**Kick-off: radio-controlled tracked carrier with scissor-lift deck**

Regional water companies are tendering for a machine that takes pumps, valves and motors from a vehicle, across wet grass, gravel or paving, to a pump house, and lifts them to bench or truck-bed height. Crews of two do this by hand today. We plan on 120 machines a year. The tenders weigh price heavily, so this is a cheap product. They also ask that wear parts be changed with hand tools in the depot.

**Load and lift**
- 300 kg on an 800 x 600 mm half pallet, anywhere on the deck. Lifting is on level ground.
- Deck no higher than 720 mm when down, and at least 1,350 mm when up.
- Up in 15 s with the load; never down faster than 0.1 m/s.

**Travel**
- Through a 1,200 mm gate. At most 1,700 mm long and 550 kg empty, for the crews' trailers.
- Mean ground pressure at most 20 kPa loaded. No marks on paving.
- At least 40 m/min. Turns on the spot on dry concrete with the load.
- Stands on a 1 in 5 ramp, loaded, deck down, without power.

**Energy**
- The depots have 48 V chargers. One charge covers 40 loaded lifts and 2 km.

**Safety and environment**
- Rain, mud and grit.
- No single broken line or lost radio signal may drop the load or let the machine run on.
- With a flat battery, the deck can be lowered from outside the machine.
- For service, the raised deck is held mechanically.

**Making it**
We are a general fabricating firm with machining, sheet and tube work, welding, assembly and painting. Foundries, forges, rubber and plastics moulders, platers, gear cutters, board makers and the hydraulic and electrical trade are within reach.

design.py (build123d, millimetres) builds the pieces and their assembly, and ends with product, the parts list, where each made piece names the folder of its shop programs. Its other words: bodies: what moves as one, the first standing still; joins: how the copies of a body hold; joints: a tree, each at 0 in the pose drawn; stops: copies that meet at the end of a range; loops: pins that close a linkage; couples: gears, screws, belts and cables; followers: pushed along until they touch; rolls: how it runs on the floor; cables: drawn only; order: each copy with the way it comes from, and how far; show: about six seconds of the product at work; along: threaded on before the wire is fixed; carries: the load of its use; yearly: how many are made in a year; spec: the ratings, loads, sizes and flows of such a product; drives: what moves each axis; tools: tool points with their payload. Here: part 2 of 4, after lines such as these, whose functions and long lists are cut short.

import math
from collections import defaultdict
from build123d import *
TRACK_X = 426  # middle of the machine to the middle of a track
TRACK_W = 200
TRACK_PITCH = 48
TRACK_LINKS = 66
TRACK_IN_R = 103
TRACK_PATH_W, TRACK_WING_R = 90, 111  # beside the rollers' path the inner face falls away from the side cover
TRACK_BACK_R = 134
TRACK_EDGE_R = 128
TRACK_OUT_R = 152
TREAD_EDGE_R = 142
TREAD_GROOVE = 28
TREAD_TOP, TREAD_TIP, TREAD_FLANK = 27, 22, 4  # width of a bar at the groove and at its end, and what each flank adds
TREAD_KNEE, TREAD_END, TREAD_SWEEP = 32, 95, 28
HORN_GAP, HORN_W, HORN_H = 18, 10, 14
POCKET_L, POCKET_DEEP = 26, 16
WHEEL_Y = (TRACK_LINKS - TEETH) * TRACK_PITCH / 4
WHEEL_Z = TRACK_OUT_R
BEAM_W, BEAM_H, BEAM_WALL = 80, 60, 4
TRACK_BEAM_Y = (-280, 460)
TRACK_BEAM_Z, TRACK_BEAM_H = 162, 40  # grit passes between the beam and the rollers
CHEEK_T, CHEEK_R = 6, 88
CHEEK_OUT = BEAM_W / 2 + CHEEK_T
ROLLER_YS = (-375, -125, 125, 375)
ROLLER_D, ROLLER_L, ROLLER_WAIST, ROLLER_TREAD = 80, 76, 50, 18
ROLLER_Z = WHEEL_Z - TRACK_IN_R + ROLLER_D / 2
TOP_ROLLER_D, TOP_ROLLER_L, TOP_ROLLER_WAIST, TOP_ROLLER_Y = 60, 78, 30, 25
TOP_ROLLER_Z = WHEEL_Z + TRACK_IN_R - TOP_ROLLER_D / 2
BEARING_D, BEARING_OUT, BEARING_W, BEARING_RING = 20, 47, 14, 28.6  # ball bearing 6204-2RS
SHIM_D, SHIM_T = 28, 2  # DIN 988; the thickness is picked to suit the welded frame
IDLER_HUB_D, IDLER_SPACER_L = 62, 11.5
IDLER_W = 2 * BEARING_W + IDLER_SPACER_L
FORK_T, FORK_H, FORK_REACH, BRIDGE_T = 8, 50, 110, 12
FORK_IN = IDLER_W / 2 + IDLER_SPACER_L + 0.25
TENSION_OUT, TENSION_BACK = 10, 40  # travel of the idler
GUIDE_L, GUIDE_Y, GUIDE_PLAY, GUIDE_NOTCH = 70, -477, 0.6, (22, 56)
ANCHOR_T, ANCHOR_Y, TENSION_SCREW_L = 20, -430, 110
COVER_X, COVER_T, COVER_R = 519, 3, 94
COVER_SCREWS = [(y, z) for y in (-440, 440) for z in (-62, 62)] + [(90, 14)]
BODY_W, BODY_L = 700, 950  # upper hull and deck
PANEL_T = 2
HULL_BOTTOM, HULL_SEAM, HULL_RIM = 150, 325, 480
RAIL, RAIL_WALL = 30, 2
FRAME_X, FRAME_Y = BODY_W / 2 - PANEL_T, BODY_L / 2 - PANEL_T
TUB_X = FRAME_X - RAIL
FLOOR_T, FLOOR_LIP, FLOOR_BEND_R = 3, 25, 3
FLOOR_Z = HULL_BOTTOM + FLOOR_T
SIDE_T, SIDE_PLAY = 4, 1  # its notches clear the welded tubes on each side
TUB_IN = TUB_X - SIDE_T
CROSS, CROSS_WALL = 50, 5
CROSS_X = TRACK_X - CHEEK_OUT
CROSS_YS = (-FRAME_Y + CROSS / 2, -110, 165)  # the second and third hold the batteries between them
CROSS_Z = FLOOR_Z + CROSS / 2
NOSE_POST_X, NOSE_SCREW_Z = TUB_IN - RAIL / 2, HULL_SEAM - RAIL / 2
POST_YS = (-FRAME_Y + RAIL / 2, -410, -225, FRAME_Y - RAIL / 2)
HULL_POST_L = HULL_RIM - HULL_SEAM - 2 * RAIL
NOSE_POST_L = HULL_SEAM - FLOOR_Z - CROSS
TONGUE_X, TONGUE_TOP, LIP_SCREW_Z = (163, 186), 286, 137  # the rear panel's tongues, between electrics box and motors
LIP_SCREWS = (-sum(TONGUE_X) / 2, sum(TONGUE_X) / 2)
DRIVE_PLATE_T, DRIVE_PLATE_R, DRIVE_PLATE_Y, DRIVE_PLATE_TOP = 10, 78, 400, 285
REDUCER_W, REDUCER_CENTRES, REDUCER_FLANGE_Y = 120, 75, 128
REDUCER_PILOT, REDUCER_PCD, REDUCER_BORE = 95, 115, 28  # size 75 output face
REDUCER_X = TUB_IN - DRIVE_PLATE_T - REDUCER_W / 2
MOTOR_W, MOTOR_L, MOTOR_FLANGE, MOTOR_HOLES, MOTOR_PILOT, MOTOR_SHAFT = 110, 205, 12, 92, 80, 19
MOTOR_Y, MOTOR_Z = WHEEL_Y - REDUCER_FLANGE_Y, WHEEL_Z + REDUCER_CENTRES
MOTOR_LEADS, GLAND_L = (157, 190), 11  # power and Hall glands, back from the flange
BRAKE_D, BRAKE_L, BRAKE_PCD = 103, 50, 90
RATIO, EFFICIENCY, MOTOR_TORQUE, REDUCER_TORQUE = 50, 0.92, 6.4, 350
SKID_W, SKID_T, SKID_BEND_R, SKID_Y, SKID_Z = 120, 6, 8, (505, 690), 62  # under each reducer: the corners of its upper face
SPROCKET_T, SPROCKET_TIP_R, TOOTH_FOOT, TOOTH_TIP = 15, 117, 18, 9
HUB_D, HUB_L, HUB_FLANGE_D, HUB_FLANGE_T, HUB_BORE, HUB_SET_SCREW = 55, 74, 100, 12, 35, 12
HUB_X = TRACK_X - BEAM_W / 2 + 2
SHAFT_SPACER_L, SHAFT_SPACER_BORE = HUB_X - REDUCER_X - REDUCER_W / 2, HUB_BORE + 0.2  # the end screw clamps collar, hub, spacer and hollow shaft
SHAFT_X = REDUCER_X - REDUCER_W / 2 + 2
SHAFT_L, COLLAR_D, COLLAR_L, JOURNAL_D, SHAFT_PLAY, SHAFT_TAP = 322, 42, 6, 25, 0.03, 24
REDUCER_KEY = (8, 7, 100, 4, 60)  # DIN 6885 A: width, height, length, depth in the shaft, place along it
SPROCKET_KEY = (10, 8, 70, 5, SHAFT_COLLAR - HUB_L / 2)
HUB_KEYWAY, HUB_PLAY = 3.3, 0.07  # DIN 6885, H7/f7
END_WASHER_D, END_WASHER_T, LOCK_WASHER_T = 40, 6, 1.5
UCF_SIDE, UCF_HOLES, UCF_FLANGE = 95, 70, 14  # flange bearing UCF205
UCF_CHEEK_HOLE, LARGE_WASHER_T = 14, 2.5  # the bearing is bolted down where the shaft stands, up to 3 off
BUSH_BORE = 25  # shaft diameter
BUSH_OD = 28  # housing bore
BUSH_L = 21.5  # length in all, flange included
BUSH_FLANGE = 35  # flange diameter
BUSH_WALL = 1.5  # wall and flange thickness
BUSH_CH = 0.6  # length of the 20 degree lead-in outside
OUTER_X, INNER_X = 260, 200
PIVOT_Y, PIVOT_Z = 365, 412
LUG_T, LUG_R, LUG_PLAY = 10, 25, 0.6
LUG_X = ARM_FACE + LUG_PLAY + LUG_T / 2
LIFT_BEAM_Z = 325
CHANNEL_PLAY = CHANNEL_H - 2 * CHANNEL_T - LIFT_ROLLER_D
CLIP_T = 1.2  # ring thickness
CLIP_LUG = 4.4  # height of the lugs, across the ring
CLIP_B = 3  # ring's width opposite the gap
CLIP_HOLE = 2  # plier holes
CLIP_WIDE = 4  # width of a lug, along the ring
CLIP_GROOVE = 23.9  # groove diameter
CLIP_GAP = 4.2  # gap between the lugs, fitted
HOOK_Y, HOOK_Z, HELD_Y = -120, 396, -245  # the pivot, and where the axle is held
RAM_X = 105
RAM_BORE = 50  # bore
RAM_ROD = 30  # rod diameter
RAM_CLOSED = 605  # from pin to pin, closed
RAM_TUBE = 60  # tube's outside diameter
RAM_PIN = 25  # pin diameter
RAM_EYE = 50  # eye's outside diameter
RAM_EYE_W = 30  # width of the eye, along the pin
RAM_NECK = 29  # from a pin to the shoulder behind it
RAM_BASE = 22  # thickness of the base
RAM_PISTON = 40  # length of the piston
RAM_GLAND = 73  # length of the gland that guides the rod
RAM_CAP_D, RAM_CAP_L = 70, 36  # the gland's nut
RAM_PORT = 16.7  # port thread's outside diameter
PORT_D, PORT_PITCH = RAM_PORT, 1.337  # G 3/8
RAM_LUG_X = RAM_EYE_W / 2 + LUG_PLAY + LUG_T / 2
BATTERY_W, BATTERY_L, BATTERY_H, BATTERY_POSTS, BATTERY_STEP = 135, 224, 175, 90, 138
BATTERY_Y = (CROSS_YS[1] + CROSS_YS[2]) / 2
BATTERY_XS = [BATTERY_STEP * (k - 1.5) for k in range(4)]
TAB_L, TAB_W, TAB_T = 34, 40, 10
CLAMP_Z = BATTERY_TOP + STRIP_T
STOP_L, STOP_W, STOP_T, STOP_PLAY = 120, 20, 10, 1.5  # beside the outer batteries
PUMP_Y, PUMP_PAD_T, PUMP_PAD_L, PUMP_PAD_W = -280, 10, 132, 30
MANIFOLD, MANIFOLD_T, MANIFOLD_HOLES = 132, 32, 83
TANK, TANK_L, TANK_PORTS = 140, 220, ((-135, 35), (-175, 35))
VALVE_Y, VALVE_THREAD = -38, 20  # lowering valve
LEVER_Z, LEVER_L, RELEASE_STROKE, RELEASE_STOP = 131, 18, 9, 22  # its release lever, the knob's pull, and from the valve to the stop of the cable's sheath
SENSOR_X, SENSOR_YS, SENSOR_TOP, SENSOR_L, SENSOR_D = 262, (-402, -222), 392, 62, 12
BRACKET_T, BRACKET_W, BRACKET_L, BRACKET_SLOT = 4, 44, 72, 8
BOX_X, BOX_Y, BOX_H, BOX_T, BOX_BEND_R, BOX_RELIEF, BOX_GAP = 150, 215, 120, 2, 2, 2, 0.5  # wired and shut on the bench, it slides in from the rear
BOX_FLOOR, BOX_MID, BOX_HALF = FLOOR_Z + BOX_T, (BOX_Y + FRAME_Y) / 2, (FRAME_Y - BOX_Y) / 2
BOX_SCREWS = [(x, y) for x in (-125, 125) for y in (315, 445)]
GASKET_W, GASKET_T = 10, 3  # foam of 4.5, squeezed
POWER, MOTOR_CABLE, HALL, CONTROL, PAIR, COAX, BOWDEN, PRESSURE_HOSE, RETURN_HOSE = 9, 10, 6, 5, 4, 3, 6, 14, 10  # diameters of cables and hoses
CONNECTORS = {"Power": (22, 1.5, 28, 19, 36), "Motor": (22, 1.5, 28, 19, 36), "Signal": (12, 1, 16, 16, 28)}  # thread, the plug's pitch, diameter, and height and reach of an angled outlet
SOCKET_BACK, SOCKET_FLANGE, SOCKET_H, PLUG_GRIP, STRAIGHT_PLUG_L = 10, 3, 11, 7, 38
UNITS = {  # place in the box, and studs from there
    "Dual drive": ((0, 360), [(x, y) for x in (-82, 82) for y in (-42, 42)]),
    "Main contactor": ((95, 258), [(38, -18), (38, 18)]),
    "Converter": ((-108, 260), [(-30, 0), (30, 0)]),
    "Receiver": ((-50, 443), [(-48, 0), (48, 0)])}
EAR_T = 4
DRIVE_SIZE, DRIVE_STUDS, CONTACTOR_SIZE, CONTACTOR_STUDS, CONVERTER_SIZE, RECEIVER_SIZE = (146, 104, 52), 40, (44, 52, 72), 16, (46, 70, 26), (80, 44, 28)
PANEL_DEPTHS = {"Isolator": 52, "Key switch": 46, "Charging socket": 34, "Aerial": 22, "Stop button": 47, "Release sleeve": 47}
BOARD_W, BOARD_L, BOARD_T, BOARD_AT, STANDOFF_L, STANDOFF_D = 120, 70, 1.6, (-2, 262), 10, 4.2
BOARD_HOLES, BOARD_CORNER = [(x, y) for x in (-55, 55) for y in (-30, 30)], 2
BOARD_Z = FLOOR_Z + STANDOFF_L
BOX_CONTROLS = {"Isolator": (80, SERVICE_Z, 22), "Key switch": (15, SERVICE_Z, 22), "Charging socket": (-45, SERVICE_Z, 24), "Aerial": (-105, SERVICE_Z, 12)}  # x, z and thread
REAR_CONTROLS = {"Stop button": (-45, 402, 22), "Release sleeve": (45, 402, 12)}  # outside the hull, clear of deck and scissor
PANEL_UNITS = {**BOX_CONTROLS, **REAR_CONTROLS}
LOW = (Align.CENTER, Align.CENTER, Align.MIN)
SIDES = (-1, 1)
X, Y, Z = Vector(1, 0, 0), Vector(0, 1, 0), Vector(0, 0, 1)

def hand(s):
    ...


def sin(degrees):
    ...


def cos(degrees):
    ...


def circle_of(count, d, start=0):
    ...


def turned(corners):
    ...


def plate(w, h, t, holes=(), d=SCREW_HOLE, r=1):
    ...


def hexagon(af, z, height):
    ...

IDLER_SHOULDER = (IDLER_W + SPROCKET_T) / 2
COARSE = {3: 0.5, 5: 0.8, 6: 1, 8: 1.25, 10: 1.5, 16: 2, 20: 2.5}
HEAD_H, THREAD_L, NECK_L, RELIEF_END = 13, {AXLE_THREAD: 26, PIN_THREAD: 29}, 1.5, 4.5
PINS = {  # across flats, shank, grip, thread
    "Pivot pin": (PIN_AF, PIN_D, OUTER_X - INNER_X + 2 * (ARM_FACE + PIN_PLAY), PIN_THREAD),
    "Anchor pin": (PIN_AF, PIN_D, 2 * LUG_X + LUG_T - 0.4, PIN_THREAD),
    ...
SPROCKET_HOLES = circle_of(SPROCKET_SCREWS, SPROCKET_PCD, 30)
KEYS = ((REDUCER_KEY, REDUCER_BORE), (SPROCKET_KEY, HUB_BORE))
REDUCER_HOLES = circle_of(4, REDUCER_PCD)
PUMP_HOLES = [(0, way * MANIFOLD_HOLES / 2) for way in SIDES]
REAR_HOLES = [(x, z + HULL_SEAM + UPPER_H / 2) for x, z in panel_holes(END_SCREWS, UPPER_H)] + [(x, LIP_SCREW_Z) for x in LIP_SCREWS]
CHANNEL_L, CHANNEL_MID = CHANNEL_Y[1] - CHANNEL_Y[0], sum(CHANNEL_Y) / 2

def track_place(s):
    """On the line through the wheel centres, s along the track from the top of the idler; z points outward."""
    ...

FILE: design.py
def tread_bar(way):
    with BuildPart() as part:
        for x, y, width, top in ((TREAD_GROOVE / 2, 0, TREAD_TOP, TRACK_OUT_R), (TREAD_KNEE, 0, TREAD_TOP, TRACK_OUT_R), (TREAD_END, -TREAD_SWEEP, TREAD_TIP, TREAD_EDGE_R)):
            foot = top - 26
            with BuildSketch(Plane.YZ.offset(way * x)):
                Polygon((y - width / 2 - TREAD_FLANK, foot), (y + width / 2 + TREAD_FLANK, foot), (y + width / 2, top), (y - width / 2, top), align=None)
        loft(ruled=True)
    return part.part


def horn(way):
    with BuildPart() as part:
        with BuildSketch(Plane.YZ.offset(way * (HORN_GAP + HORN_W) / 2)):
            Polygon((-6, TRACK_IN_R - HORN_H), (6, TRACK_IN_R - HORN_H), (11, TRACK_IN_R + 2), (-11, TRACK_IN_R + 2), align=None)
        extrude(amount=HORN_W / 2, both=True)
    return part.part


def make_track():
    half = [(TRACK_PATH_W / 2, TRACK_IN_R), (TRACK_W / 2 - 4, TRACK_WING_R), (TRACK_W / 2, TRACK_WING_R + 3), (TRACK_W / 2, TRACK_EDGE_R), (TREAD_GROOVE, TRACK_BACK_R)]
    with BuildSketch(Plane.XZ) as carcass:
        Polygon(*half, *[(-x, z) for x, z in half[::-1]], align=None)
    section = carcass.sketch.face()
    links = [track_place(TRACK_PITCH * (k + 0.5)) for k in range(TRACK_LINKS)]
    raised = [shape(way) for shape in (tread_bar, horn) for way in SIDES]
    with BuildPart() as track:
        for turn in (Rot(0, 0, 0), Rot(180, 0, 0)):
            extrude(turn * section, WHEEL_Y, both=True)
            revolve(turn * Pos(0, -WHEEL_Y, 0) * section, Axis((turn * Pos(0, -WHEEL_Y, 0)).position, (1, 0, 0)), 180)
        add([link * shape for link in links for shape in raised])
        with Locations(*[track_place(TRACK_PITCH * k) * Pos(0, 0, TRACK_IN_R + POCKET_DEEP) for k in range(TRACK_LINKS)]):  # the sprocket's teeth go in here
            Box(HORN_GAP - 1, POCKET_L, POCKET_DEEP + 2, align=(Align.CENTER, Align.CENTER, Align.MAX), mode=Mode.SUBTRACT)
    return track.part


def bar(d, start, way, length):
    """A round bar from a point along a direction."""
    return Solid.make_cylinder(d / 2, length, Plane(origin=start, z_dir=way))


MOTOR_SCREWS = [(u * MOTOR_HOLES / 2, v * MOTOR_HOLES / 2) for u in SIDES for v in SIDES]
BRAKE_SCREWS = circle_of(3, BRAKE_PCD, 90)


def make_reducer_case():
    inlet, face = REDUCER_CENTRES, REDUCER_W / 2
    with BuildPart() as case:
        with BuildSketch(Plane.YZ):
            with Locations((0, 16.5)):
                RectangleRounded(172, 205, 16)
        extrude(amount=45, both=True)
        with Locations(*[(x, 0, 16.5) for x in (-33, -20, 20, 33)]):  # cooling grooves
            Box(6, 180, 150, mode=Mode.SUBTRACT)
        with Locations((0, 0, 16.5)):
            Box(80, 160, 150)
        add([bar(140, (-face, 0, 0), X, 2 * face), bar(REDUCER_PILOT - 0.1, (-face - 3, 0, 0), X, 2 * face + 6), bar(76, (0, 92, inlet), -Y, 92 + REDUCER_FLANGE_Y)])
        with BuildSketch(Plane.XZ.offset(REDUCER_FLANGE_Y)):
            with Locations((0, inlet)):
                RectangleRounded(MOTOR_W, MOTOR_W, 8)
        extrude(amount=-MOTOR_FLANGE)
        add([bar(126, (-18, 0, 0), X, 36), bar(45.1, (-face - 3, 0, 0), X, 2 * face + 6), bar(32.1, (0, 80, inlet), -Y, 75.2 + REDUCER_FLANGE_Y),
             bar(26, (0, -REDUCER_FLANGE_Y, inlet), Y, 6), bar(MOTOR_PILOT + 0.1, (0, -REDUCER_FLANGE_Y, inlet), Y, 4)], mode=Mode.SUBTRACT)
        add([bar(8, (way * face, y, z), -way * X, 16) for way in SIDES for y, z in REDUCER_HOLES], mode=Mode.SUBTRACT)
        add([bar(8, (x, -REDUCER_FLANGE_Y, inlet + z), Y, MOTOR_FLANGE) for x, z in MOTOR_SCREWS], mode=Mode.SUBTRACT)
        add(hexagon(17, 119, 8))  # breather
    return case.part


def make_reducer_wheel():
    with BuildPart() as wheel:
        Cylinder(45 / 2, REDUCER_W)
        Cylinder(60, 35)
        Cylinder(REDUCER_BORE / 2, REDUCER_W, mode=Mode.SUBTRACT)
        Box(REDUCER_BORE / 2 + HUB_KEYWAY, REDUCER_KEY[0], REDUCER_W, align=(Align.MIN, Align.CENTER, Align.CENTER), mode=Mode.SUBTRACT)
    return wheel.part


def make_reducer_pinion():
    """Along z from the input flange's face."""
    with BuildPart() as pinion:
        add(turned([(MOTOR_SHAFT / 2, 5), (16, 5), (16, 78), (14.5, 78), (14.5, 178), (16, 178), (16, 207.8), (0, 207.8), (0, 46), (MOTOR_SHAFT / 2, 46)]))
        Box(MOTOR_SHAFT / 2 + 2.8, 6, 46, align=(Align.MIN, Align.CENTER, Align.MIN), mode=Mode.SUBTRACT)
    return pinion.part


def make_motor_stator():
    """The flange's face is z = 0, the body lies below it and the glands point to +x."""
    with BuildPart() as stator:
        with BuildSketch():
            RectangleRounded(MOTOR_W, MOTOR_W, 8)
        extrude(amount=-MOTOR_FLANGE)
        with BuildSketch():
            RegularPolygon(MOTOR_W / 2, 8, major_radius=False, rotation=22.5)
        extrude(amount=-MOTOR_L)
        Cylinder(MOTOR_PILOT / 2, 3, align=LOW)
        add([bar(d, (MOTOR_W / 2, 0, -z), X, GLAND_L) for d, z in zip((22, 15), MOTOR_LEADS)])
        add([bar(61, (0, 0, -25), -Z, MOTOR_L - 50), bar(25.1, (0, 0, 3), -Z, MOTOR_L + 3)], mode=Mode.SUBTRACT)
        add([bar(9, (x, y, 0), -Z, MOTOR_FLANGE) for x, y in MOTOR_SCREWS] + [bar(5, (x, y, -MOTOR_L), Z, 14) for x, y in BRAKE_SCREWS], mode=Mode.SUBTRACT)
    return stator.part


def make_motor_rotor():
    with BuildPart() as rotor:
        add([bar(MOTOR_SHAFT - 0.02, (0, 0, 43), -Z, MOTOR_L + 75), bar(25, (0, 0, 0), -Z, MOTOR_L), bar(60, (0, 0, -25.2), -Z, MOTOR_L - 50.4)])
        for z, length in ((8, 32), (-MOTOR_L - 27, 20)):  # keys for pinion and brake
            with Locations((0, 0, z)):
                Box(MOTOR_SHAFT / 2 + 2.5, 6, length, align=(Align.MIN, Align.CENTER, Align.MIN))
    return rotor.part


def make_brake_body():
    """It lies below z = 0, on the motor's tail."""
    with BuildPart() as body:
        add(turned([(15.5, 0), (BRAKE_D / 2, 0), (BRAKE_D / 2, -7), (50, -7), (50, -20), (BRAKE_D / 2, -20), (BRAKE_D / 2, -BRAKE_L, 1), (15.5, -BRAKE_L), (15.5, -14.1), (40, -14.1), (40, -6.9), (15.5, -6.9)]))
        add([bar(5.3, (x, y, 0), -Z, BRAKE_L) for x, y in BRAKE_SCREWS], mode=Mode.SUBTRACT)
    return body.part


def make_brake_disc():
    with BuildPart() as disc:
        add(turned([(MOTOR_SHAFT / 2, -7), (39.5, -7), (39.5, -14), (15, -14), (15, -27), (MOTOR_SHAFT / 2, -27)]))
        Box(MOTOR_SHAFT / 2 + 2.8, 6, 30, align=(Align.MIN, Align.CENTER, Align.MAX), mode=Mode.SUBTRACT)
    return disc.part


def make_flange_bearing_housing():
    with BuildPart() as housing:
        add(plate(UCF_SIDE, UCF_SIDE, UCF_FLANGE, [(u * UCF_HOLES / 2, v * UCF_HOLES / 2) for u in SIDES for v in SIDES], 12, r=12.5))
        with Locations((0, 0, UCF_FLANGE)):
            Cone(33.5, 31, 13, align=LOW)
        add(bar(7, (0, 0, 21), X, 41))  # grease nipple
        add([bar(33.8, (0, 0, 0), Z, 27), bar(52, (0, 0, 0), Z, 7.5), bar(52, (0, 0, 24.5), Z, 3)], mode=Mode.SUBTRACT)
    return housing.part


GRUB_Z, GRUB_WAYS = 30.8, [Vector(x, y, 0) for x, y in circle_of(3, 2)[:2]]


def make_flange_bearing_ring():
    with BuildPart() as insert:
        add(turned([(JOURNAL_D / 2, 1.7), (16.85, 1.7, 0.6), (16.85, 35.8, 0.6), (JOURNAL_D / 2, 35.8)]))
        add([bar(6, (0, 0, GRUB_Z), way, 20) for way in GRUB_WAYS], mode=Mode.SUBTRACT)
    return insert.part


def ram_eye(x, way):
    with BuildPart() as end:
        with Locations(Location((x, 0, 0), (90, 0, 0))):
            Cylinder(RAM_EYE / 2, RAM_EYE_W)
        with Locations((x + way * RAM_NECK / 2, 0, 0)):
            Box(RAM_NECK, RAM_EYE_W, RAM_EYE * 0.8)
        with Locations(Location((x, 0, 0), (90, 0, 0))):
            Cylinder(RAM_PIN / 2 + 0.1, RAM_EYE_W, mode=Mode.SUBTRACT)
    return end.part


def make_ram_barrel():
    front = RAM_CLOSED - RAM_NECK - 12
    with BuildPart() as barrel:
        with Locations(Location(((RAM_NECK + front) / 2, 0, 0), (0, 90, 0))):
            Cylinder(RAM_TUBE / 2, front - RAM_NECK)
        chamfer(barrel.edges().filter_by(GeomType.CIRCLE), 2)
        add(Location((front - RAM_CAP_L, 0, 0), (0, 90, 0)) * turned([(0, 0), (RAM_CAP_D / 2, 0, 2), (RAM_CAP_D / 2, RAM_CAP_L, 4), (0, RAM_CAP_L)]))
        for x in (RAM_NECK + RAM_BASE + 4, front - RAM_GLAND):  # oil ports
            with Locations((x, 0, RAM_TUBE / 4 + 5)):
                Cylinder(RAM_PORT / 2 + 4, RAM_TUBE / 2 + 10)
            with Locations((x, 0, RAM_TUBE / 2 + 4)):
                Cylinder(RAM_PORT / 2, 12, mode=Mode.SUBTRACT)
        with Locations(Location(((RAM_NECK + RAM_BASE + front - RAM_GLAND) / 2, 0, 0), (0, 90, 0))):
            Cylinder(RAM_BORE / 2, front - RAM_GLAND - RAM_NECK - RAM_BASE, mode=Mode.SUBTRACT)
        with Locations(Location((front - RAM_GLAND / 2, 0, 0), (0, 90, 0))):
            Cylinder(RAM_ROD / 2 + 0.05, RAM_GLAND + 2, mode=Mode.SUBTRACT)
        add(ram_eye(0, 1))
    return barrel.part


def make_ram_rod():
    tail = RAM_NECK + RAM_BASE
    with BuildPart() as rod:
        with Locations(Location((tail + RAM_PISTON / 2, 0, 0), (0, 90, 0))):
            Cylinder(RAM_BORE / 2 - 0.05, RAM_PISTON)
        with Locations(Location(((tail + RAM_CLOSED - RAM_NECK + 2) / 2, 0, 0), (0, 90, 0))):
            Cylinder(RAM_ROD / 2, RAM_CLOSED - RAM_NECK + 2 - tail)
        add(ram_eye(RAM_CLOSED, -1))
    return rod.part


ADAPTOR_L = 36


def make_hose_adaptor():
    with BuildPart() as adaptor:
        add([bar(PORT_D, (0, 0, 0), -Z, 10), hexagon(22, 0, 8), bar(15, (0, 0, 0), Z, ADAPTOR_L), hexagon(19, 12, 12)])
        add(bar(6, (0, 0, -10), Z, ADAPTOR_L + 10), mode=Mode.SUBTRACT)
    return adaptor.part


NIPPLE_HEX, PORT_THREAD_L, TEE_H, TEE_SEAT = 12, 10, 31, 14
HOSE_END_KNEE, HOSE_END_LEG, ELBOW_H, ELBOW_L = 26, 42, 19, 30
HOSE_END_TIP, HOSE_END_WAY = Vector(HOSE_END_LEG * sin(45), 0, HOSE_END_KNEE + HOSE_END_LEG * cos(45)), Vector(sin(45), 0, cos(45))


def make_port_nipple():
    with BuildPart() as nipple:
        add([bar(PORT_D, (0, 0, -PORT_THREAD_L), Z, NIPPLE_HEX + 2 * PORT_THREAD_L), hexagon(22, 0, NIPPLE_HEX - 1)])
        add(bar(7, (0, 0, -PORT_THREAD_L), Z, NIPPLE_HEX + 2 * PORT_THREAD_L), mode=Mode.SUBTRACT)
    return nipple.part


def make_hose_tee():
    """Its swivel nut is turned, not its body; the nut's rim is z = 0."""
    arm = TEE_SEAT + PORT_THREAD_L
    with BuildPart() as tee:
        add([hexagon(22, 0, 16), bar(15, (0, 0, 0), Z, TEE_H), bar(PORT_D, (-arm, 0, TEE_H), X, 2 * arm), bar(19, (2 - TEE_SEAT, 0, TEE_H), X, 2 * TEE_SEAT - 4)])
        add([bar(PORT_D, (0, 0, 0), Z, PORT_THREAD_L + 1), bar(7, (0, 0, 0), Z, TEE_H), bar(8, (-arm, 0, TEE_H), X, 2 * arm)], mode=Mode.SUBTRACT)
    return tee.part


def make_hose_end():
    """Swivel nut, a bend of 45 degrees toward +x, and the crimped ferrule; the nut's rim is z = 0."""
    knee = HOSE_END_KNEE * Z
    with BuildPart() as end:
        add([hexagon(22, 0, 16), bar(11, (0, 0, 0), Z, HOSE_END_KNEE), bar(11, knee, HOSE_END_WAY, HOSE_END_LEG), bar(19, HOSE_END_TIP, -HOSE_END_WAY, 30)])
        with Locations(knee):
            Sphere(6)
        add([bar(PORT_D, (0, 0, 0), Z, PORT_THREAD_L + 1), bar(7, (0, 0, 0), Z, HOSE_END_KNEE + 1), bar(6.5, knee, HOSE_END_WAY, HOSE_END_LEG)], mode=Mode.SUBTRACT)
    return end.part


def make_tank_elbow():
    """A banjo: its hollow screw is turned, and the hose tail points to +x."""
    with BuildPart() as elbow:
        add([bar(PORT_D, (0, 0, 0), -Z, PORT_THREAD_L), bar(24, (0, 0, 0), Z, ELBOW_H + 7), hexagon(22, ELBOW_H + 7, 6), bar(12, (0, 0, ELBOW_H), X, ELBOW_L)])
        add([bar(7, (0, 0, -PORT_THREAD_L), Z, ELBOW_H + PORT_THREAD_L + 4), bar(6, (0, 0, ELBOW_H), X, ELBOW_L)], mode=Mode.SUBTRACT)
    return elbow.part


PUMP_SCREWS = [(y, z) for y in (-52, 52) for z in (-52, 52)]


def make_pump_manifold():
    """The power unit's pieces stand about the pump's axis, x."""
    with BuildPart() as manifold:
        with BuildSketch(Plane.YZ):
            RectangleRounded(MANIFOLD, MANIFOLD, 6)
        extrude(amount=MANIFOLD_T / 2, both=True)
        add([bar(24, (0, -MANIFOLD / 2, -20), -Y, 14), bar(20, (0, -MANIFOLD / 2, 40), -Y, 6), bar(26, (0, 38, MANIFOLD / 2), Z, 5)])  # relief valve, plug, check valve
        add(bar(70, (-MANIFOLD_T / 2, 0, 0), -X, 80))  # gear pump
        add([bar(10, (x, y, -MANIFOLD / 2), Z, 16) for x, y in PUMP_HOLES] + [bar(PORT_D, (0, 0, MANIFOLD / 2), -Z, 12)], mode=Mode.SUBTRACT)
        add([bar(6, (MANIFOLD_T / 2, y, z), -X, 14) for y, z in PUMP_SCREWS] + [bar(VALVE_THREAD, (0, VALVE_Y, MANIFOLD / 2), -Z, 16)], mode=Mode.SUBTRACT)
    return manifold.part


def make_pump_tank():
    face = -MANIFOLD_T / 2
    with BuildPart() as tank:
        with BuildSketch(Plane.YZ.offset(face)):
            RectangleRounded(TANK, TANK, 16)
        extrude(amount=-TANK_L)
        with BuildSketch(Plane.YZ.offset(face - 2)):
            RectangleRounded(TANK - 4, TANK - 4, 14)
        extrude(amount=4 - TANK_L, mode=Mode.SUBTRACT)
        add([bar(26, (-195, -20, TANK / 2), Z, 12), bar(44, (-195, -20, TANK / 2 + 12), Z, 16)] + [bar(26, (x, y, TANK / 2 - 12), Z, 16) for x, y in TANK_PORTS])  # filler with breather, return ports
        add([bar(70.2, (face, 0, 0), -X, 3)] + [bar(PORT_D, (x, y, TANK / 2 - 12), Z, 16) for x, y in TANK_PORTS], mode=Mode.SUBTRACT)
    return tank.part


PUMP_PLUS, PUMP_MINUS, PUMP_COIL = (165, 32, 80), (120, 68, 0), (140, 20, 80)


def make_pump_motor():
    with BuildPart() as motor:
        add(bar(114, (MANIFOLD_T / 2, 0, 0), X, 180))
        chamfer(motor.edges().group_by(Axis.X)[-1], 8)
        add(Plane.YZ.offset(MANIFOLD_T / 2) * plate(124, 124, 6, PUMP_SCREWS, 6.6, r=10))
        with Locations((155, 0, 50)):  # its contactor
            Box(56, 40, 48, align=LOW)
        add([bar(10, PUMP_PLUS, -Y, 14), bar(10, PUMP_MINUS, -Y, 14)])
    return motor.part


VALVE_LEAD_Z = MANIFOLD / 2 + 50


def make_lowering_valve():
    with BuildPart() as valve:
        with Locations((0, VALVE_Y, MANIFOLD / 2)):
            Cylinder(12, 12, align=LOW)
            Cylinder(VALVE_THREAD / 2, 28)
            Cylinder(8, LEVER_Z + 5 - MANIFOLD / 2, align=LOW)
            with Locations((0, 0, 12)):
                Box(30, 36, 46, align=LOW)
        with Locations((0, VALVE_Y, LEVER_Z)):
            Box(4.4, 16, 14, mode=Mode.SUBTRACT)  # the lever's fork
            with Locations((0, RELEASE_STOP, -12)):
                Box(14, 4, LEVER_L + 18, align=(Align.CENTER, Align.MAX, Align.MIN))
        add(bar(4, (-6, VALVE_Y, LEVER_Z), X, 12))
        add(bar(BOWDEN + 0.2, (0, VALVE_Y + RELEASE_STOP, LEVER_Z + LEVER_L), -Y, 4), mode=Mode.SUBTRACT)
    return valve.part


def make_release_lever():
    """Its foot is a cam that lifts the valve's stem; the valve's own spring brings lever and knob back."""
    with BuildPart() as lever:
        with BuildSketch(Plane.YZ):
            with Locations((VALVE_Y, LEVER_Z + LEVER_L / 2)):
                SlotCenterToCenter(LEVER_L, 10, rotation=90)
            with Locations((VALVE_Y, LEVER_Z)):
                Circle(4.1 / 2, mode=Mode.SUBTRACT)
        extrude(amount=2, both=True)
    return lever.part


def make_battery():
    with BuildPart() as battery:
        add(plate(BATTERY_W - 2, BATTERY_L - 2, BATTERY_H - 20, r=5))
        with Locations((0, 0, BATTERY_H - 20)):
            add(plate(BATTERY_W, BATTERY_L, 20, r=6))
        with Locations((0, -BATTERY_POSTS, BATTERY_H), (0, BATTERY_POSTS, BATTERY_H)):
            Cylinder(9, 12, align=LOW)
        add(bar(8, (0, BATTERY_POSTS, BATTERY_H + 12), -Z, 12), mode=Mode.SUBTRACT)
        add(bar(8, (0, -BATTERY_POSTS, BATTERY_H + 12), -Z, 12), mode=Mode.SUBTRACT)
    return battery.part


LUG_THICK, FUSE_H, FUSE_REACH, TERMINAL_AF, TERMINAL_HEAD = 3, 24, 32, 13, 5.3


def make_terminal_fuse():
    """Its tongue lies on the battery's post; the fuse lies between that and its own post, toward +x."""
    with BuildPart() as fuse:
        Cylinder(9, LUG_THICK, align=LOW)
        Box(FUSE_REACH, 12, LUG_THICK, align=(Align.MIN, Align.CENTER, Align.MIN))
        with Locations((FUSE_REACH, 0)):
            add(plate(22, 22, FUSE_H - 6, r=3))
            Cylinder(9, FUSE_H, align=LOW)
        add([bar(8.4, (0, 0, 0), Z, LUG_THICK), bar(8, (FUSE_REACH, 0, FUSE_H), -Z, 12)], mode=Mode.SUBTRACT)
    return fuse.part


def make_terminal_cap():
    with BuildPart() as cap:
        add(turned([(0, 0), (13, 0), (13, TERMINAL_HEAD + 2, 3), (0, TERMINAL_HEAD + 2)]))
        add(hexagon(TERMINAL_AF, 0, TERMINAL_HEAD), mode=Mode.SUBTRACT)
    return cap.part


def make_cable_lug():
    """Its barrel points to +x."""
    with BuildPart() as part:
        Cylinder(9, LUG_THICK, align=LOW)
        Box(22, 12, LUG_THICK, align=(Align.MIN, Align.CENTER, Align.MIN))
        add(bar(11, (14, 0, 5), X, 16))
        Cylinder(4.2, LUG_THICK, align=LOW, mode=Mode.SUBTRACT)
    return part.part


def make_dual_drive():
    with BuildPart() as drive:
        add(plate(180, 104, EAR_T, UNITS["Dual drive"][1], r=4))
        add(plate(*DRIVE_SIZE, r=4))
        with GridLocations(12, 1, 9, 1):  # cooling fins
            with Locations((0, 18, DRIVE_SIZE[2])):
                Box(3, 60, 8, align=LOW)
        with Locations(*[(way * DRIVE_STUDS, -DRIVE_STUDS, DRIVE_SIZE[2]) for way in SIDES]):  # battery studs
            Cylinder(7, 20, align=LOW)
    return drive.part


def make_main_contactor():
    with BuildPart() as contactor:
        with Locations((12, 0)):
            add(plate(68, 52, EAR_T, [(x - 12, y) for x, y in UNITS["Main contactor"][1]], r=4))
        add(plate(*CONTACTOR_SIZE, r=8))
        with Locations(*[(0, way * CONTACTOR_STUDS, CONTACTOR_SIZE[2]) for way in SIDES]):
            Cylinder(6, 20, align=LOW)
    return contactor.part


def make_converter():
    with BuildPart() as converter:
        add(plate(72, 20, EAR_T, UNITS["Converter"][1], r=4))
        add(plate(*CONVERTER_SIZE, r=3))
        with GridLocations(1, 9, 1, 7):
            with Locations((0, 0, CONVERTER_SIZE[2])):
                Box(CONVERTER_SIZE[0], 3, 6, align=LOW)
    return converter.part


def make_receiver():
    with BuildPart() as receiver:
        add(plate(110, 20, EAR_T, UNITS["Receiver"][1], r=4))
        add(plate(*RECEIVER_SIZE, r=4))
    return receiver.part


def panel_unit(name, front, rear):
    """The panel's outer face is z = 0; front is the half section outside it, and rear the diameter inside."""
    neck, depth = PANEL_UNITS[name][2] / 2, PANEL_DEPTHS[name]
    return turned([(0, -depth), (rear / 2, -depth), (rear / 2, -14), (neck, -14), (neck, 0), *front])


KNOB_SEAT, KNOB_H = 16, 26


def make_isolator():
    """It goes in from behind."""
    with BuildPart() as isolator:
        add(turned([(0, -40), (26, -40, 2), (26, -PANEL_T), (11, -PANEL_T), (11, KNOB_SEAT), (0, KNOB_SEAT)]))
        add([bar(10, (way * 15, 0, -PANEL_DEPTHS["Isolator"]), Z, 12) for way in SIDES])
        add(bar(4, (0, 0, KNOB_SEAT), -Z, 11), mode=Mode.SUBTRACT)
    return isolator.part


def make_isolator_key():
    with BuildPart() as key:
        add(bar(16, (0, 0, KNOB_SEAT), Z, 8))
        with Locations((0, 0, KNOB_SEAT + 8)):
            add(plate(52, 10, KNOB_H - 8, r=4))
        add(bar(4.3, (0, 0, KNOB_SEAT), Z, KNOB_H), mode=Mode.SUBTRACT)
    return key.part


def make_key_switch():
    with BuildPart() as switch:
        add(panel_unit("Key switch", [(15, 0), (15, 12, 1.5), (0, 12)], 20))
        with Locations((0, 0, 12)):
            Box(2, 20, 24, align=LOW)
    return switch.part


def make_charging_socket():
    return panel_unit("Charging socket", [(17, 0), (17, 4), (14, 4), (14, 16, 2), (0, 16)], 21)


def make_aerial():
    with BuildPart() as aerial:
        add(panel_unit("Aerial", [(9, 0), (9, 4), (7, 4), (7, 32, 2), (0, 32)], 8))
        add(bar(11, (0, 0, 24), Y, 130))
        fillet(aerial.edges().group_by(Axis.Y)[-1], 4)
    return aerial.part


def make_stop_button():
    return panel_unit("Stop button", [(15, 0), (15, 11, 1), (9, 11), (9, 20), (20, 20), (20, 30), (15, 37), (0, 39)], 20)


def make_proximity_switch():
    return turned([(0, 0), (SENSOR_D / 2, 0, 0.5), (SENSOR_D / 2, 8 - SENSOR_L), (4, 8 - SENSOR_L), (4, -SENSOR_L), (0, -SENSOR_L)])


RELEASE_ROD = 36  # length of the knob's rod behind the panel's face


def make_release_sleeve():
    with BuildPart() as part:
        add(panel_unit("Release sleeve", [(9, 0), (9, 6, 1), (0, 6)], 10))
        add(bar(BOWDEN + 0.2, (0, 0, 6), -Z, 6 + PANEL_DEPTHS["Release sleeve"]), mode=Mode.SUBTRACT)
    return part.part


def make_release_knob():
    return turned([(0, -RELEASE_ROD), (BOWDEN / 2, -RELEASE_ROD), (BOWDEN / 2, 6), (7, 6), (7, 24), (16, 26), (16, 34, 2), (0, 34)])


def socket(kind):
    neck, flange_r = CONNECTORS[kind][0] / 2, CONNECTORS[kind][2] / 2
    return turned([(0, -SOCKET_BACK), (neck, -SOCKET_BACK), (neck, 0), (flange_r, 0), (flange_r, SOCKET_FLANGE), (neck, SOCKET_FLANGE), (neck, SOCKET_H, 0.5), (0, SOCKET_H)])


def lead_plug(kind, angled=True):
    """As it sits on its socket, held by its coupling ring; an angled one's cable leaves toward +x."""
    neck, _, d, height, reach = CONNECTORS[kind]
    rim, top = SOCKET_H - PLUG_GRIP, height + 0.4 * d if angled else STRAIGHT_PLUG_L
    with BuildPart() as part:
        add(turned([(neck / 2, rim), (d / 2, rim), (d / 2, top, 2), (0, top), (0, SOCKET_H), (neck / 2, SOCKET_H)]))
        if angled:
            add(bar(0.55 * d, (0, 0, height), X, reach))
    return part.part


def make_lid_gasket():
    with BuildPart() as gasket:
        with BuildSketch():
            Rectangle(2 * BOX_X, 2 * BOX_HALF)
        extrude(amount=GASKET_T)
        chamfer(gasket.edges().group_by(Axis.Z)[-1], 1)  # where the lid's bends press it in
        Box(2 * (BOX_X - GASKET_W), 2 * (BOX_HALF - GASKET_W), GASKET_T, align=LOW, mode=Mode.SUBTRACT)
    return gasket.part


def make_pivot_bush():
    lead = BUSH_CH * math.tan(math.radians(20))
    with BuildPart() as bush:
        with Locations((0, 0, BUSH_WALL - BUSH_L)):
            Cylinder(BUSH_OD / 2, BUSH_L, align=(Align.CENTER, Align.CENTER, Align.MIN))
        chamfer(bush.edges().filter_by(GeomType.CIRCLE).sort_by(Axis.Z)[0], BUSH_CH, lead, reference=bush.faces().filter_by(GeomType.CYLINDER)[0])
        Cylinder(BUSH_FLANGE / 2, BUSH_WALL, align=(Align.CENTER, Align.CENTER, Align.MIN))
        Cylinder(BUSH_BORE / 2, 3 * BUSH_L, mode=Mode.SUBTRACT)
        fillet(bush.edges().filter_by(GeomType.CIRCLE).group_by(Axis.Z)[-1].sort_by(SortBy.RADIUS)[0], 0.9 * BUSH_WALL)  # the bend
        with Locations((0, -BUSH_FLANGE / 2, 0)):
            Box(0.1 + 0.008 * BUSH_OD, BUSH_FLANGE, 3 * BUSH_L, mode=Mode.SUBTRACT)  # the joint
    return bush.part


# Standard parts

def ring(outer, bore, length):
    return turned([(bore / 2, 0), (outer / 2, 0), (outer / 2, length), (bore / 2, length)])


def crowned_hexagon(af, height):
    corner = af / math.sqrt(3)
    with BuildPart() as part:
        add(turned([(0, 0), (af / 2, 0), (corner + 0.1, 0.06 * af), (corner + 0.1, height - 0.06 * af), (af / 2, height), (0, height)]))
        add(hexagon(af, 0, height), mode=Mode.INTERSECT)
    return part.part


def nut(d, af, height, collar=0):
    with BuildPart() as part:
        add(crowned_hexagon(af, height))
        if collar:
            Cylinder(0.46 * af, height + collar, align=LOW)
        Cylinder(d / 2, height + collar, align=LOW, mode=Mode.SUBTRACT)
    return part.part


def hex_bolt(d, length, af, head):
    with BuildPart() as part:
        add([crowned_hexagon(af, head), turned([(0, -length), (d / 2, -length, 0.6), (d / 2, 0), (0, 0)])])
    return part.part


def cap_screw(d, length, head, key):
    with BuildPart() as part:
        add(turned([(0, -length), (d / 2, -length, 0.6), (d / 2, 0), (head / 2, 0), (head / 2, d, 0.1 * d), (0, d)]))
        add(hexagon(key, 0.45 * d, d), mode=Mode.SUBTRACT)
    return part.part


def button_screw(d, length, head, height, key):
    with BuildPart() as part:
        add(turned([(0, -length), (d / 2, -length, 0.6), (d / 2, 0), (head / 2, 0), (head / 2, 0.15 * height), (0.42 * head, 0.6 * height), (0.24 * head, height), (0, height)]))
        add(hexagon(key, 0.4 * height, d), mode=Mode.SUBTRACT)
    return part.part


def pan_screw(d, length, head, height, point):
    with BuildPart() as part:
        add(turned([(0, -length), (0.5, -length), (d / 2, point - length), (d / 2, 0), (head / 2, 0), (head / 2, 0.55 * height), (head / 3, height), (0, height)]))
        with Locations((0, 0, height)):
            Box(0.5 * head, 0.12 * head, height, mode=Mode.SUBTRACT)
            Box(0.12 * head, 0.5 * head, height, mode=Mode.SUBTRACT)
    return part.part


def set_screw(d, length):
    with BuildPart() as part:
        add(turned([(0, -length), (d / 2, -length, 0.6), (d / 2, 0), (0, 0)]))
        add(hexagon(d / 2, -0.4 * length, length), mode=Mode.SUBTRACT)
    return part.part

def make_clip_ring():
    inner = CLIP_GROOVE / 2  # it sits on the groove's floor
    across = CLIP_GAP / 2 + CLIP_WIDE / 2  # from the middle to a plier hole
    with BuildPart() as ring:
        with BuildSketch() as flat:
            with Locations((0, 0.2 * CLIP_B)):
                Circle(inner + 0.8 * CLIP_B)  # off centre: the ring thins towards its lugs
            with Locations((-across, -0.6 * inner), (across, -0.6 * inner)):
                Rectangle(CLIP_WIDE, inner + CLIP_LUG, align=(Align.CENTER, Align.MAX))
            Circle(inner + CLIP_LUG, mode=Mode.INTERSECT)
            Circle(inner, mode=Mode.SUBTRACT)
            Rectangle(CLIP_GAP, inner + 2 * CLIP_LUG, align=(Align.CENTER, Align.MAX), mode=Mode.SUBTRACT)
            fillet(flat.vertices(), 0.15 * CLIP_B)
            down = math.sqrt((inner + CLIP_LUG - CLIP_HOLE) ** 2 - across**2)
            with Locations((-across, -down), (across, -down)):
                Circle(CLIP_HOLE / 2, mode=Mode.SUBTRACT)  # for the pliers
        extrude(amount=CLIP_T)
    return ring.part


def parallel_key(width, height, length, *_):
    with BuildPart() as key:
        with BuildSketch(Plane.YZ):
            SlotOverall(length, width, rotation=90)
        extrude(amount=height)
    return key.part


# Where each copy stands, what it moves with, how it is joined, and the order of assembly

places, bodies, joins, order, joints, couples = defaultdict(list), {"frame": []}, [], [], [], []


def at(origin, z=Z, x=None):
    return Location(Plane(origin=origin, z_dir=z, x_dir=x or (X if abs(Vector(z).X) < 0.5 else Z)))


def upright(x, y=0, z=0):
    """For a plate that is drawn over y and z and grows toward +x."""
    return at((x, y, z), X, Y)


def fit(piece, place, body="frame"):
    places[piece].append(place)
    copy = f"{piece}-{len(places[piece])}"
    bodies.setdefault(body, []).append(copy)
    return copy


def join(how, copy, *others):
    joins.extend([copy, other, how] for other in others)


def put(copies, way=None, travel=100):
    step = {"put": [copies] if isinstance(copies, str) else list(copies)}
    if isinstance(way, list):
        return {**step, "path": way}
    return {**step, "from": way, "travel": travel} if way else step


def hinge(name, on, moves, point, axis=X, **more):
    joints.append({"name": name, "type": "hinge", "on": on, "moves": moves, "at": point, "axis": axis, **more})


def frame_ring(z, body, side="Side rail", end="End rail"):
    """Four mitred rails; gives the two sides, and the steps that weld all four."""
    sides = [fit(side, at((s * (FRAME_X - RAIL / 2), 0, z), Z, s * Y), body) for s in SIDES]
    ends = [fit(end, at((0, s * (FRAME_Y - RAIL / 2), z), Z, -s * X), body) for s in SIDES]
    for copy in ends:
        join("weld", copy, *sides)
    return sides, [put(sides[0]), put(ends[0], -Y), put(ends[1], Y), put(sides[1], X)]


def upper_frame(name, low, post, post_l, post_ys, body, **top):
    """Two rings with posts between them, MIG welded."""
    sides, steps = frame_ring(low + RAIL / 2, body, *top.pop("lower", ()))
    posts = {(s, y): fit(post, at((s * (FRAME_X - RAIL / 2), y, low + RAIL + post_l / 2), X, Z), body) for s in SIDES for y in post_ys}
    top_sides, top_steps = frame_ring(low + 1.5 * RAIL + post_l, body, **top)
    for (s, y), copy in posts.items():
        join("weld", copy, sides[s > 0], top_sides[s > 0])
    return sides, top_sides, posts, steps + [put(posts.values(), Z), {"group": name + " rim", "steps": top_steps}, put(f"@{name} rim", Z)]


def roller_channels(z, posts, piece, body):
    copies = [fit(piece, at((s * TUB_X, CHANNEL_MID, z), -s * X, Y), body) for s in SIDES]
    for s, copy in zip(SIDES, copies):
        join("weld", copy, *(posts[s, y] for y in POST_YS[1:3]))
    return [put(copy, -s * X, 60) for s, copy in zip(SIDES, copies)]


# Track frames, MIG welded

cheeks, anchors = {}, {}
for s in SIDES:
    x = s * TRACK_X
    beam = fit("Track beam", at((x, sum(TRACK_BEAM_Y) / 2, TRACK_BEAM_Z), Z, Y))
    inner, outer = cheeks[s] = [fit("Cheek", upright(x + way * (BEAM_W + CHEEK_T) / 2 - CHEEK_T / 2, 0, WHEEL_Z)) for way in (-s, s)]
    guides = [fit("Fork guide", at((x, GUIDE_Y, WHEEL_Z + way * (FORK_H / 2 + GUIDE_PLAY)), way * Z, way * X)) for way in SIDES]
    anchors[s] = fit("Tension anchor", at((x, ANCHOR_Y, WHEEL_Z), Y))
    posts = [fit("Cover post", at((x + s * CHEEK_OUT, y, WHEEL_Z + z), s * X)) for y, z in COVER_SCREWS]
    for copy in (beam, anchors[s], *guides):
        join("weld", copy, inner, outer)
    join("weld", outer, *posts)
    order.append({"group": f"{hand(s)} track frame", "steps": [put(inner), put([beam, anchors[s], *guides], s * X), put(outer, s * X), put(posts, s * X)]})

# Hull, MIG welded

floor = fit("Floor", at((0, 0, HULL_BOTTOM)))
members = [fit("Cross member" if k else "Nose member", at((0, y, CROSS_Z))) for k, y in enumerate(CROSS_YS)]
pump_pad = fit("Pump pad", at((0, PUMP_Y, FLOOR_Z)))
battery_stops = [fit("Battery stop", at((s * (BATTERY_XS[-1] + (BATTERY_W + STOP_W) / 2 + STOP_PLAY), BATTERY_Y, FLOOR_Z))) for s in SIDES]
join("weld", floor, pump_pad, *battery_stops, *members)
walls = [fit("Hull side", upright(s * (TUB_X - SIDE_T / 2) - SIDE_T / 2, 0, FLOOR_Z)) for s in SIDES]
drive_plates = [fit("Drive plate", upright(s * (TUB_IN - DRIVE_PLATE_T / 2) - DRIVE_PLATE_T / 2, WHEEL_Y, WHEEL_Z)) for s in SIDES]
skids = [fit("Skid", at((s * (TUB_IN - SKID_W / 2), SKID_Y[0], SKID_Z), Z, Y)) for s in SIDES]
nose_posts = [fit("Nose post", at((s * NOSE_POST_X, RAIL / 2 - FRAME_Y, HULL_SEAM - NOSE_POST_L / 2), -X, Z)) for s in SIDES]
stubs = [fit("Stub", at((s * (CROSS_X + TUB_X) / 2, FRAME_Y - CROSS, CROSS_Z))) for s in SIDES]
tabs = [fit("Clamp tab", at((s * (TUB_IN - TAB_L / 2), BATTERY_Y, CLAMP_Z - TAB_T), Z, s * X)) for s in SIDES]
brackets = [fit("Sensor bracket", at((SENSOR_X, y, HULL_SEAM + RAIL - 2 * BRACKET_T))) for y in SENSOR_YS]
lift_beam = fit("Lift beam", at((0, PIVOT_Y, LIFT_BEAM_Z)))
base_lugs = [fit("Base lug", upright(s * x + way * gap - LUG_T / 2, PIVOT_Y, PIVOT_Z)) for s in SIDES for x, gap in ((OUTER_X, LUG_X), (RAM_X, RAM_LUG_X)) for way in SIDES]
join("weld", lift_beam, *base_lugs)
ring_sides, _, hull_posts, steps = upper_frame("hull", HULL_SEAM, "Hull post", HULL_POST_L, (*POST_YS, HOOK_Y), "frame")
channel_steps = roller_channels(PIVOT_Z + CHANNEL_PLAY / 2, hull_posts, "Base channel", "frame")
hook_bosses = [fit("Hook boss", at((s * TUB_X, HOOK_Y, HOOK_Z), -s * X)) for s in SIDES]
for k, s in enumerate(SIDES):
    join("weld", walls[k], floor, *members, drive_plates[k], nose_posts[k], stubs[k], tabs[k], lift_beam, ring_sides[k])
    join("weld", cheeks[s][0], *members, stubs[k])
    join("weld", nose_posts[k], members[0])
    join("weld", skids[k], drive_plates[k], floor)
    join("weld", hook_bosses[k], hull_posts[s, HOOK_Y])
join("weld", walls[1], *brackets)
order += [{"group": "upper hull", "steps": steps + channel_steps + [put(copy, -s * X, 60) for s, copy in zip(SIDES, hook_bosses)]},
          {"group": "lift base", "steps": [put(lift_beam), put(base_lugs, Z)]},
          put(floor), put([*members, pump_pad, *battery_stops], Z), put(walls, Z, 250), put([*drive_plates, *nose_posts, *tabs, *brackets], Z, 300), put(skids, -Z), put("@lift base", Z, 200),
          *(put(stub, s * X) for s, stub in zip(SIDES, stubs)), *(put(f"@{hand(s)} track frame", s * X, 200) for s in SIDES), put("@upper hull", Z, 250)]


def wheel_bearings(place, length, wheel, spacer, body, carrier):
    """Two 6204 with a spacer between them, pressed into a wheel whose first face is at place."""
    way, steps = place.z_axis.direction, []
    for z, side in ((0, -way), (length - BEARING_W, way)):
        if z:
            steps.append(put(fit(spacer, place * Pos(0, 0, BEARING_W), carrier), way))
        rings = fit("Bearing outer ring", place * Pos(0, 0, z), body), fit("Bearing inner ring", place * Pos(0, 0, z), carrier)
        join("press", rings[0], wheel)
        steps.append(put(rings, side))
    return {"group": body, "steps": [put(wheel), *steps]}


def pin_with_nut(piece, head, way, body, grip=None, aside=()):
    """A shoulder pin from the point under its head along way, with washer and nut: the pin and its steps."""
    thread, end = PINS[piece][3], Vector(head) + way * (grip or PINS[piece][2])
    pin = fit(piece, at(head, way), body)
    washer = fit(f"Washer M{thread}", at(end, way), body)
    lock = fit(f"Nut M{thread}", at(end + way * 3, way), body)
    clear = THREAD_L[thread] + 2
    return pin, [put(pin, [-way * (PINS[piece][2] + clear), *(aside if way.X * head[0] > 0 else ())]), *(put(copy, [way * clear, *aside]) for copy in (washer, lock))]


# Rollers, idlers and tensioners

tracks, idlers, sprockets, wheels, stops, followers = {}, {}, {}, {}, [], []
for s in SIDES:
    x, out, side, wheels[s] = s * TRACK_X, s * X, hand(s), []
    for k, y in enumerate(ROLLER_YS):
        body, place = f"{side} roller {k + 1}", at((x - s * ROLLER_L / 2, y, ROLLER_Z), out)
        wheel = fit("Bottom roller", place, body)
        shims = [fit("Shim", place * Pos(0, 0, z)) for z in (-SHIM_T, ROLLER_L)]
        group = wheel_bearings(place, ROLLER_L, wheel, "Roller spacer", body, "frame")
        group["steps"] += [put(shims[0], -out, 10), put(shims[1], out, 10)]
        order += [group, put("@" + body, -Z, 100), *pin_with_nut("Roller axle", (x + s * CHEEK_OUT, y, ROLLER_Z), -out, "frame", 2 * CHEEK_OUT)[1]]
        hinge(body, "frame", body, (x, y, ROLLER_Z))
        wheels[s].append((body, wheel))
    body = f"{side} top roller"
    wheel = fit("Top roller", at((x - s * TOP_ROLLER_L / 2, TOP_ROLLER_Y, TOP_ROLLER_Z), out), body)
    order += [put(wheel, Z, 80), *pin_with_nut("Roller axle", (x + s * CHEEK_OUT, TOP_ROLLER_Y, TOP_ROLLER_Z), -out, "frame", 2 * CHEEK_OUT)[1]]
    hinge(body, "frame", body, (x, TOP_ROLLER_Y, TOP_ROLLER_Z))
    wheels[s].append((body, wheel))

    fork, body, place = f"{side} fork", f"{side} idler", at((x - s * IDLER_W / 2, -WHEEL_Y, WHEEL_Z), out)
    legs = [fit("Fork leg", upright(x + way * (FORK_IN + FORK_T / 2) - FORK_T / 2, -WHEEL_Y, WHEEL_Z), fork) for way in SIDES]
    bridge = fit("Fork bridge", at((x, FORK_REACH - WHEEL_Y, WHEEL_Z), Y), fork)
    join("weld", bridge, *legs)
    group = wheel_bearings(place, IDLER_W, fit("Idler hub", place, body), "Idler spacer", body, fork)
    seat = place * Pos(0, 0, IDLER_SHOULDER - SPROCKET_T)
    idlers[s] = fit("Idler ring", seat, body)
    group["steps"] += [put(idlers[s], -out, 40), put([fit("Ring screw", seat * Pos(u, v, 0) * Rot(180, 0, 0), body) for u, v in SPROCKET_HOLES], -out, 40)]
    group["steps"] += [put(fit("Idler spacer", place * Pos(0, 0, z), fork), way, 20) for z, way in ((-IDLER_SPACER_L, -out), (IDLER_W, out))]
    axle, steps = pin_with_nut("Idler axle", (x + s * PINS["Idler axle"][2] / 2, -WHEEL_Y, WHEEL_Z), -out, fork)
    screw_y = FORK_REACH + BRIDGE_T + TENSION_SCREW_L - WHEEL_Y
    screw = fit("Tension screw", at((x, screw_y, WHEEL_Z), Y), f"{side} tension screw")
    lock = fit("Tension lock nut", at((x, ANCHOR_Y + ANCHOR_T, WHEEL_Z), Y))
    order += [{"group": fork, "steps": [put(bridge), put(legs, -Y, 20)]}, put("@" + fork, -Y, 260), group, put("@" + body, -Y, 220), *steps,
              {"group": f"{side} tension screw", "steps": [put(screw), put(lock, -Y, 90)]}, put(f"@{side} tension screw", [70 * Y, 120 * Z])]
    joints.append({"name": f"{side} tension screw", "type": "screw", "on": "frame", "moves": f"{side} tension screw", "at": (x, screw_y, WHEEL_Z), "axis": Y, "pitch": COARSE[20],
                   "range": [-360 * TENSION_OUT / COARSE[20], 360 * TENSION_BACK / COARSE[20]], "holds_by": [lock, screw]})
    joints.append({"name": f"{side} idler slide", "type": "slide", "on": "frame", "moves": fork, "at": (x, -WHEEL_Y, WHEEL_Z), "axis": Y, "range": [-TENSION_OUT, TENSION_BACK]})
    followers.append({"joint": f"{side} idler slide", "between": [bridge, screw], "pushed": True})  # it is the track's tension that brings the fork back to the screw
    stops += [{"joint": f"{side} idler slide", "at": end, "between": [axle, cheeks[s][1]]} for end in (-TENSION_OUT, TENSION_BACK)]
    hinge(body, fork, body, (x, -WHEEL_Y, WHEEL_Z))
    wheels[s].append((body, idlers[s]))

# Track drives. Screws in tapped holes of drives, wheels and power unit go in with thread locker, which no join names

drives = []
for s in SIDES:
    out, side = s * X, hand(s)
    body, rotor_body, centre = f"{side} sprocket", f"{side} rotor", Vector(s * REDUCER_X, WHEEL_Y, WHEEL_Z)
    motor = at((s * REDUCER_X, MOTOR_Y, MOTOR_Z), Y, Z)
    tail = motor * Pos(0, 0, -MOTOR_L)

    def on_shaft(x):
        return at((s * x, WHEEL_Y, WHEEL_Z), out, Z)

    case, wheel, pinion = fit("Reducer case", at(centre)), fit("Reducer wheel", on_shaft(REDUCER_X), body), fit("Reducer pinion", motor, rotor_body)
    stator, rotor = fit("Motor stator", motor), fit("Motor rotor", motor, rotor_body)
    brake = fit("Brake body", tail), fit("Brake disc", tail, rotor_body)
    order += [{"group": f"{side} gear motor", "steps": [
        put([case, wheel, pinion]), put([stator, rotor], -Y, 60),
        put([fit("Motor screw", motor * Pos(u, v, -MOTOR_FLANGE) * Rot(180, 0, 0)) for u, v in MOTOR_SCREWS], -Y, 220), put(brake, -Y, 60),
        put([fit("Brake screw", tail * Pos(u, v, -BRAKE_L) * Rot(180, 0, 0)) for u, v in BRAKE_SCREWS], -Y, 70)]},
        put(f"@{side} gear motor", [-(SKID_W + DRIVE_PLATE_T) * out, 500 * Y]),
        put([fit("Reducer screw", at((s * TUB_IN, WHEEL_Y + y, WHEEL_Z + z), out)) for y, z in REDUCER_HOLES], out, 200)]
    hub, sprocket = fit("Sprocket hub", on_shaft(HUB_X), body), fit("Sprocket ring", on_shaft(TRACK_X - SPROCKET_T / 2), body)
    sprockets[s] = sprocket
    ring_screws = [fit("Ring screw", on_shaft(TRACK_X - SPROCKET_T / 2) * Pos(u, v, 0) * Rot(180, 0, 0), body) for u, v in SPROCKET_HOLES]
    shaft = fit("Drive shaft", on_shaft(SHAFT_X), body)
    keys = [fit(name, on_shaft(SHAFT_X) * Pos(d / 2 - key[3], 0, key[4]), body) for name, (key, d) in zip(("Reducer key", "Sprocket key"), KEYS)]
    washer_x = REDUCER_X - REDUCER_W / 2 - END_WASHER_T
    bearing_x, bolts = TRACK_X + CHEEK_OUT, [(u * UCF_HOLES / 2, v * UCF_HOLES / 2) for u in SIDES for v in SIDES]
    bearing = fit("Flange bearing housing", on_shaft(bearing_x)), fit("Flange bearing ring", on_shaft(bearing_x), body)
    grubs = [on_shaft(bearing_x) * at(way * (JOURNAL_D / 2 + 6 - SHAFT_PLAY / 2) + GRUB_Z * Z, way, Z) for way in GRUB_WAYS]
    order += [put(fit("Shaft spacer", on_shaft(HUB_X - SHAFT_SPACER_L), body), out, 200),
              {"group": body, "steps": [put(hub), put(sprocket, -out, 60), put(ring_screws, -out, 50)]}, put("@" + body, Y, 240),
              {"group": f"{side} shaft", "steps": [put(shaft), put(keys, Z, 20)]}, put(f"@{side} shaft", out, 350),
              put(fit("End washer", on_shaft(washer_x), body), -out, 20), put(fit("Lock washer", on_shaft(washer_x - LOCK_WASHER_T), body), -out, 20),
              put(fit("End screw", on_shaft(washer_x - LOCK_WASHER_T) * Rot(180, 0, 0), body), -out, 40),
              put(fit("Hub set screw", at((s * (HUB_X + HUB_SET_SCREW), WHEEL_Y, WHEEL_Z + HUB_BORE / 2 + SPROCKET_KEY[1] - SPROCKET_KEY[3] + 8)), body), Z, 100),
              put(bearing, out, 60), *(put(fit("Set screw M6", place, body), place.z_axis.direction, 60) for place in grubs),
              *(put(fit(name, on_shaft(bearing_x - CHEEK_T - under) * Pos(u, v, 0) * Rot(180, 0, 0)), [-out, (on_shaft(0) * Pos(3 * u, 3 * v, 0)).position - on_shaft(0).position])
                for name, under in (("Large washer", 0), ("Nut M10", LARGE_WASHER_T)) for u, v in bolts),
              put([fit("Bearing bolt", on_shaft(bearing_x + UCF_FLANGE) * Pos(u, v, 0)) for u, v in bolts], out, 50)]
    tracks[s] = fit("Track", at((s * TRACK_X, 0, WHEEL_Z)))
    hinge(f"{side} drive", "frame", body, (s * TRACK_X, WHEEL_Y, WHEEL_Z))
    hinge(rotor_body, "frame", rotor_body, motor.position, Y)
    couples.append({"follows": rotor_body, "drive": f"{side} drive", "ratio": RATIO, "between": [pinion, wheel], "unit": True})
    couples += [{"follows": name, "drive": f"{side} drive", "between": [copy, sprocket], "belt": tracks[s]} for name, copy in wheels[s]]
    drives.append({"joint": f"{side} drive", "by": [stator, rotor], "rated": math.floor(MOTOR_TORQUE * RATIO * EFFICIENCY), "peak": REDUCER_TORQUE, "speed": 360, "brake": True})
    order += [{"put": [tracks[s]], "in_place": "wound"},  # an endless belt, levered on with the idler drawn back
              put(fit("Side cover", upright(s * (COVER_X + COVER_T / 2) - COVER_T / 2, 0, WHEEL_Z)), out, 40),
              put([fit("Cover screw", at((s * (COVER_X + COVER_T), y, WHEEL_Z + z), out)) for y, z in COVER_SCREWS], out, 30)]

# Rear panel, with the stop button and the knob that lowers the deck without power


def panel_nut(thread, place):
    return fit(f"Panel nut M{thread}", place * Pos(0, 0, -PANEL_T) * Rot(180, 0, 0))


stop_place, knob_place = (at((x, BODY_L / 2, z), Y, -X) for x, z, _ in REAR_CONTROLS.values())
knob, knob_sleeve = fit("Release knob", knob_place, "release knob"), fit("Release sleeve", knob_place)
steps = [put(fit("Rear panel", at((0, BODY_L / 2, 0), -Y, X))), put(fit("Stop button", stop_place), Y, 60), put([knob_sleeve, knob], Y, 60),
         put([panel_nut(thread, place) for place, (_, _, thread) in zip((stop_place, knob_place), REAR_CONTROLS.values())], -Y, 60)]
order += [{"group": "rear panel", "steps": steps}, put("@rear panel", [Y * 1, Y * 50, Z * 400]),
          put([fit("Sill screw" if z == LIP_SCREW_Z else "Hull screw", at((x, BODY_L / 2, z), Y)) for x, z in REAR_HOLES], Y, 30),
          put([fit("Nut M5", at((x, FRAME_Y - FLOOR_T, LIP_SCREW_Z), -Y)) for x in LIP_SCREWS], -Y, 30)]

# Electrics box, built, wired and shut on the bench

box = fit("Electrics box", at((0, 0, FLOOR_Z)))
clinch_nuts = [fit("Clinch nut", at((x, y, BOX_FLOOR))) for x, y in BOX_SCREWS]
stud_places = [(x + u, y + v) for (x, y), studs in UNITS.values() for u, v in studs]
studs = [fit("Stud", at((x, y, FLOOR_Z))) for x, y in stud_places]
standoffs = [fit("Standoff", at((BOARD_AT[0] + u, BOARD_AT[1] + v, FLOOR_Z))) for u, v in BOARD_HOLES]
join("press", box, *clinch_nuts, *studs, *standoffs)
units = [fit(name, at((*place, BOX_FLOOR))) for name, (place, _) in UNITS.items()]
board = fit("Interlock board", at((*BOARD_AT, BOARD_Z)))
steps = [put(box), put(clinch_nuts, Z, 130), put(studs + standoffs, -Z, 30),
         put([*units, board], Z, 130), put([fit("Nut M5", at((x, y, BOX_FLOOR + EAR_T))) for x, y in stud_places], Z, 130),
         put([fit("Board screw", at((BOARD_AT[0] + u, BOARD_AT[1] + v, BOARD_Z + BOARD_T))) for u, v in BOARD_HOLES], Z, 130)]
for name, (x, z, thread) in BOX_CONTROLS.items():
    place = at((x, FRAME_Y, z), Y, -X)
    if name == "Isolator":
        steps += [put(fit(name, place), -Y, 60), put(fit(f"Panel nut M{thread}", place), Y, 60),
                  put(fit("Isolator key", place), Y, 20), put(fit("Knob screw", place * Pos(0, 0, KNOB_SEAT + KNOB_H)), Y, 40)]
    else:
        steps += [put(fit(name, place), Y, 60), put(panel_nut(thread, place), -Y, 60)]
plug_steps = []
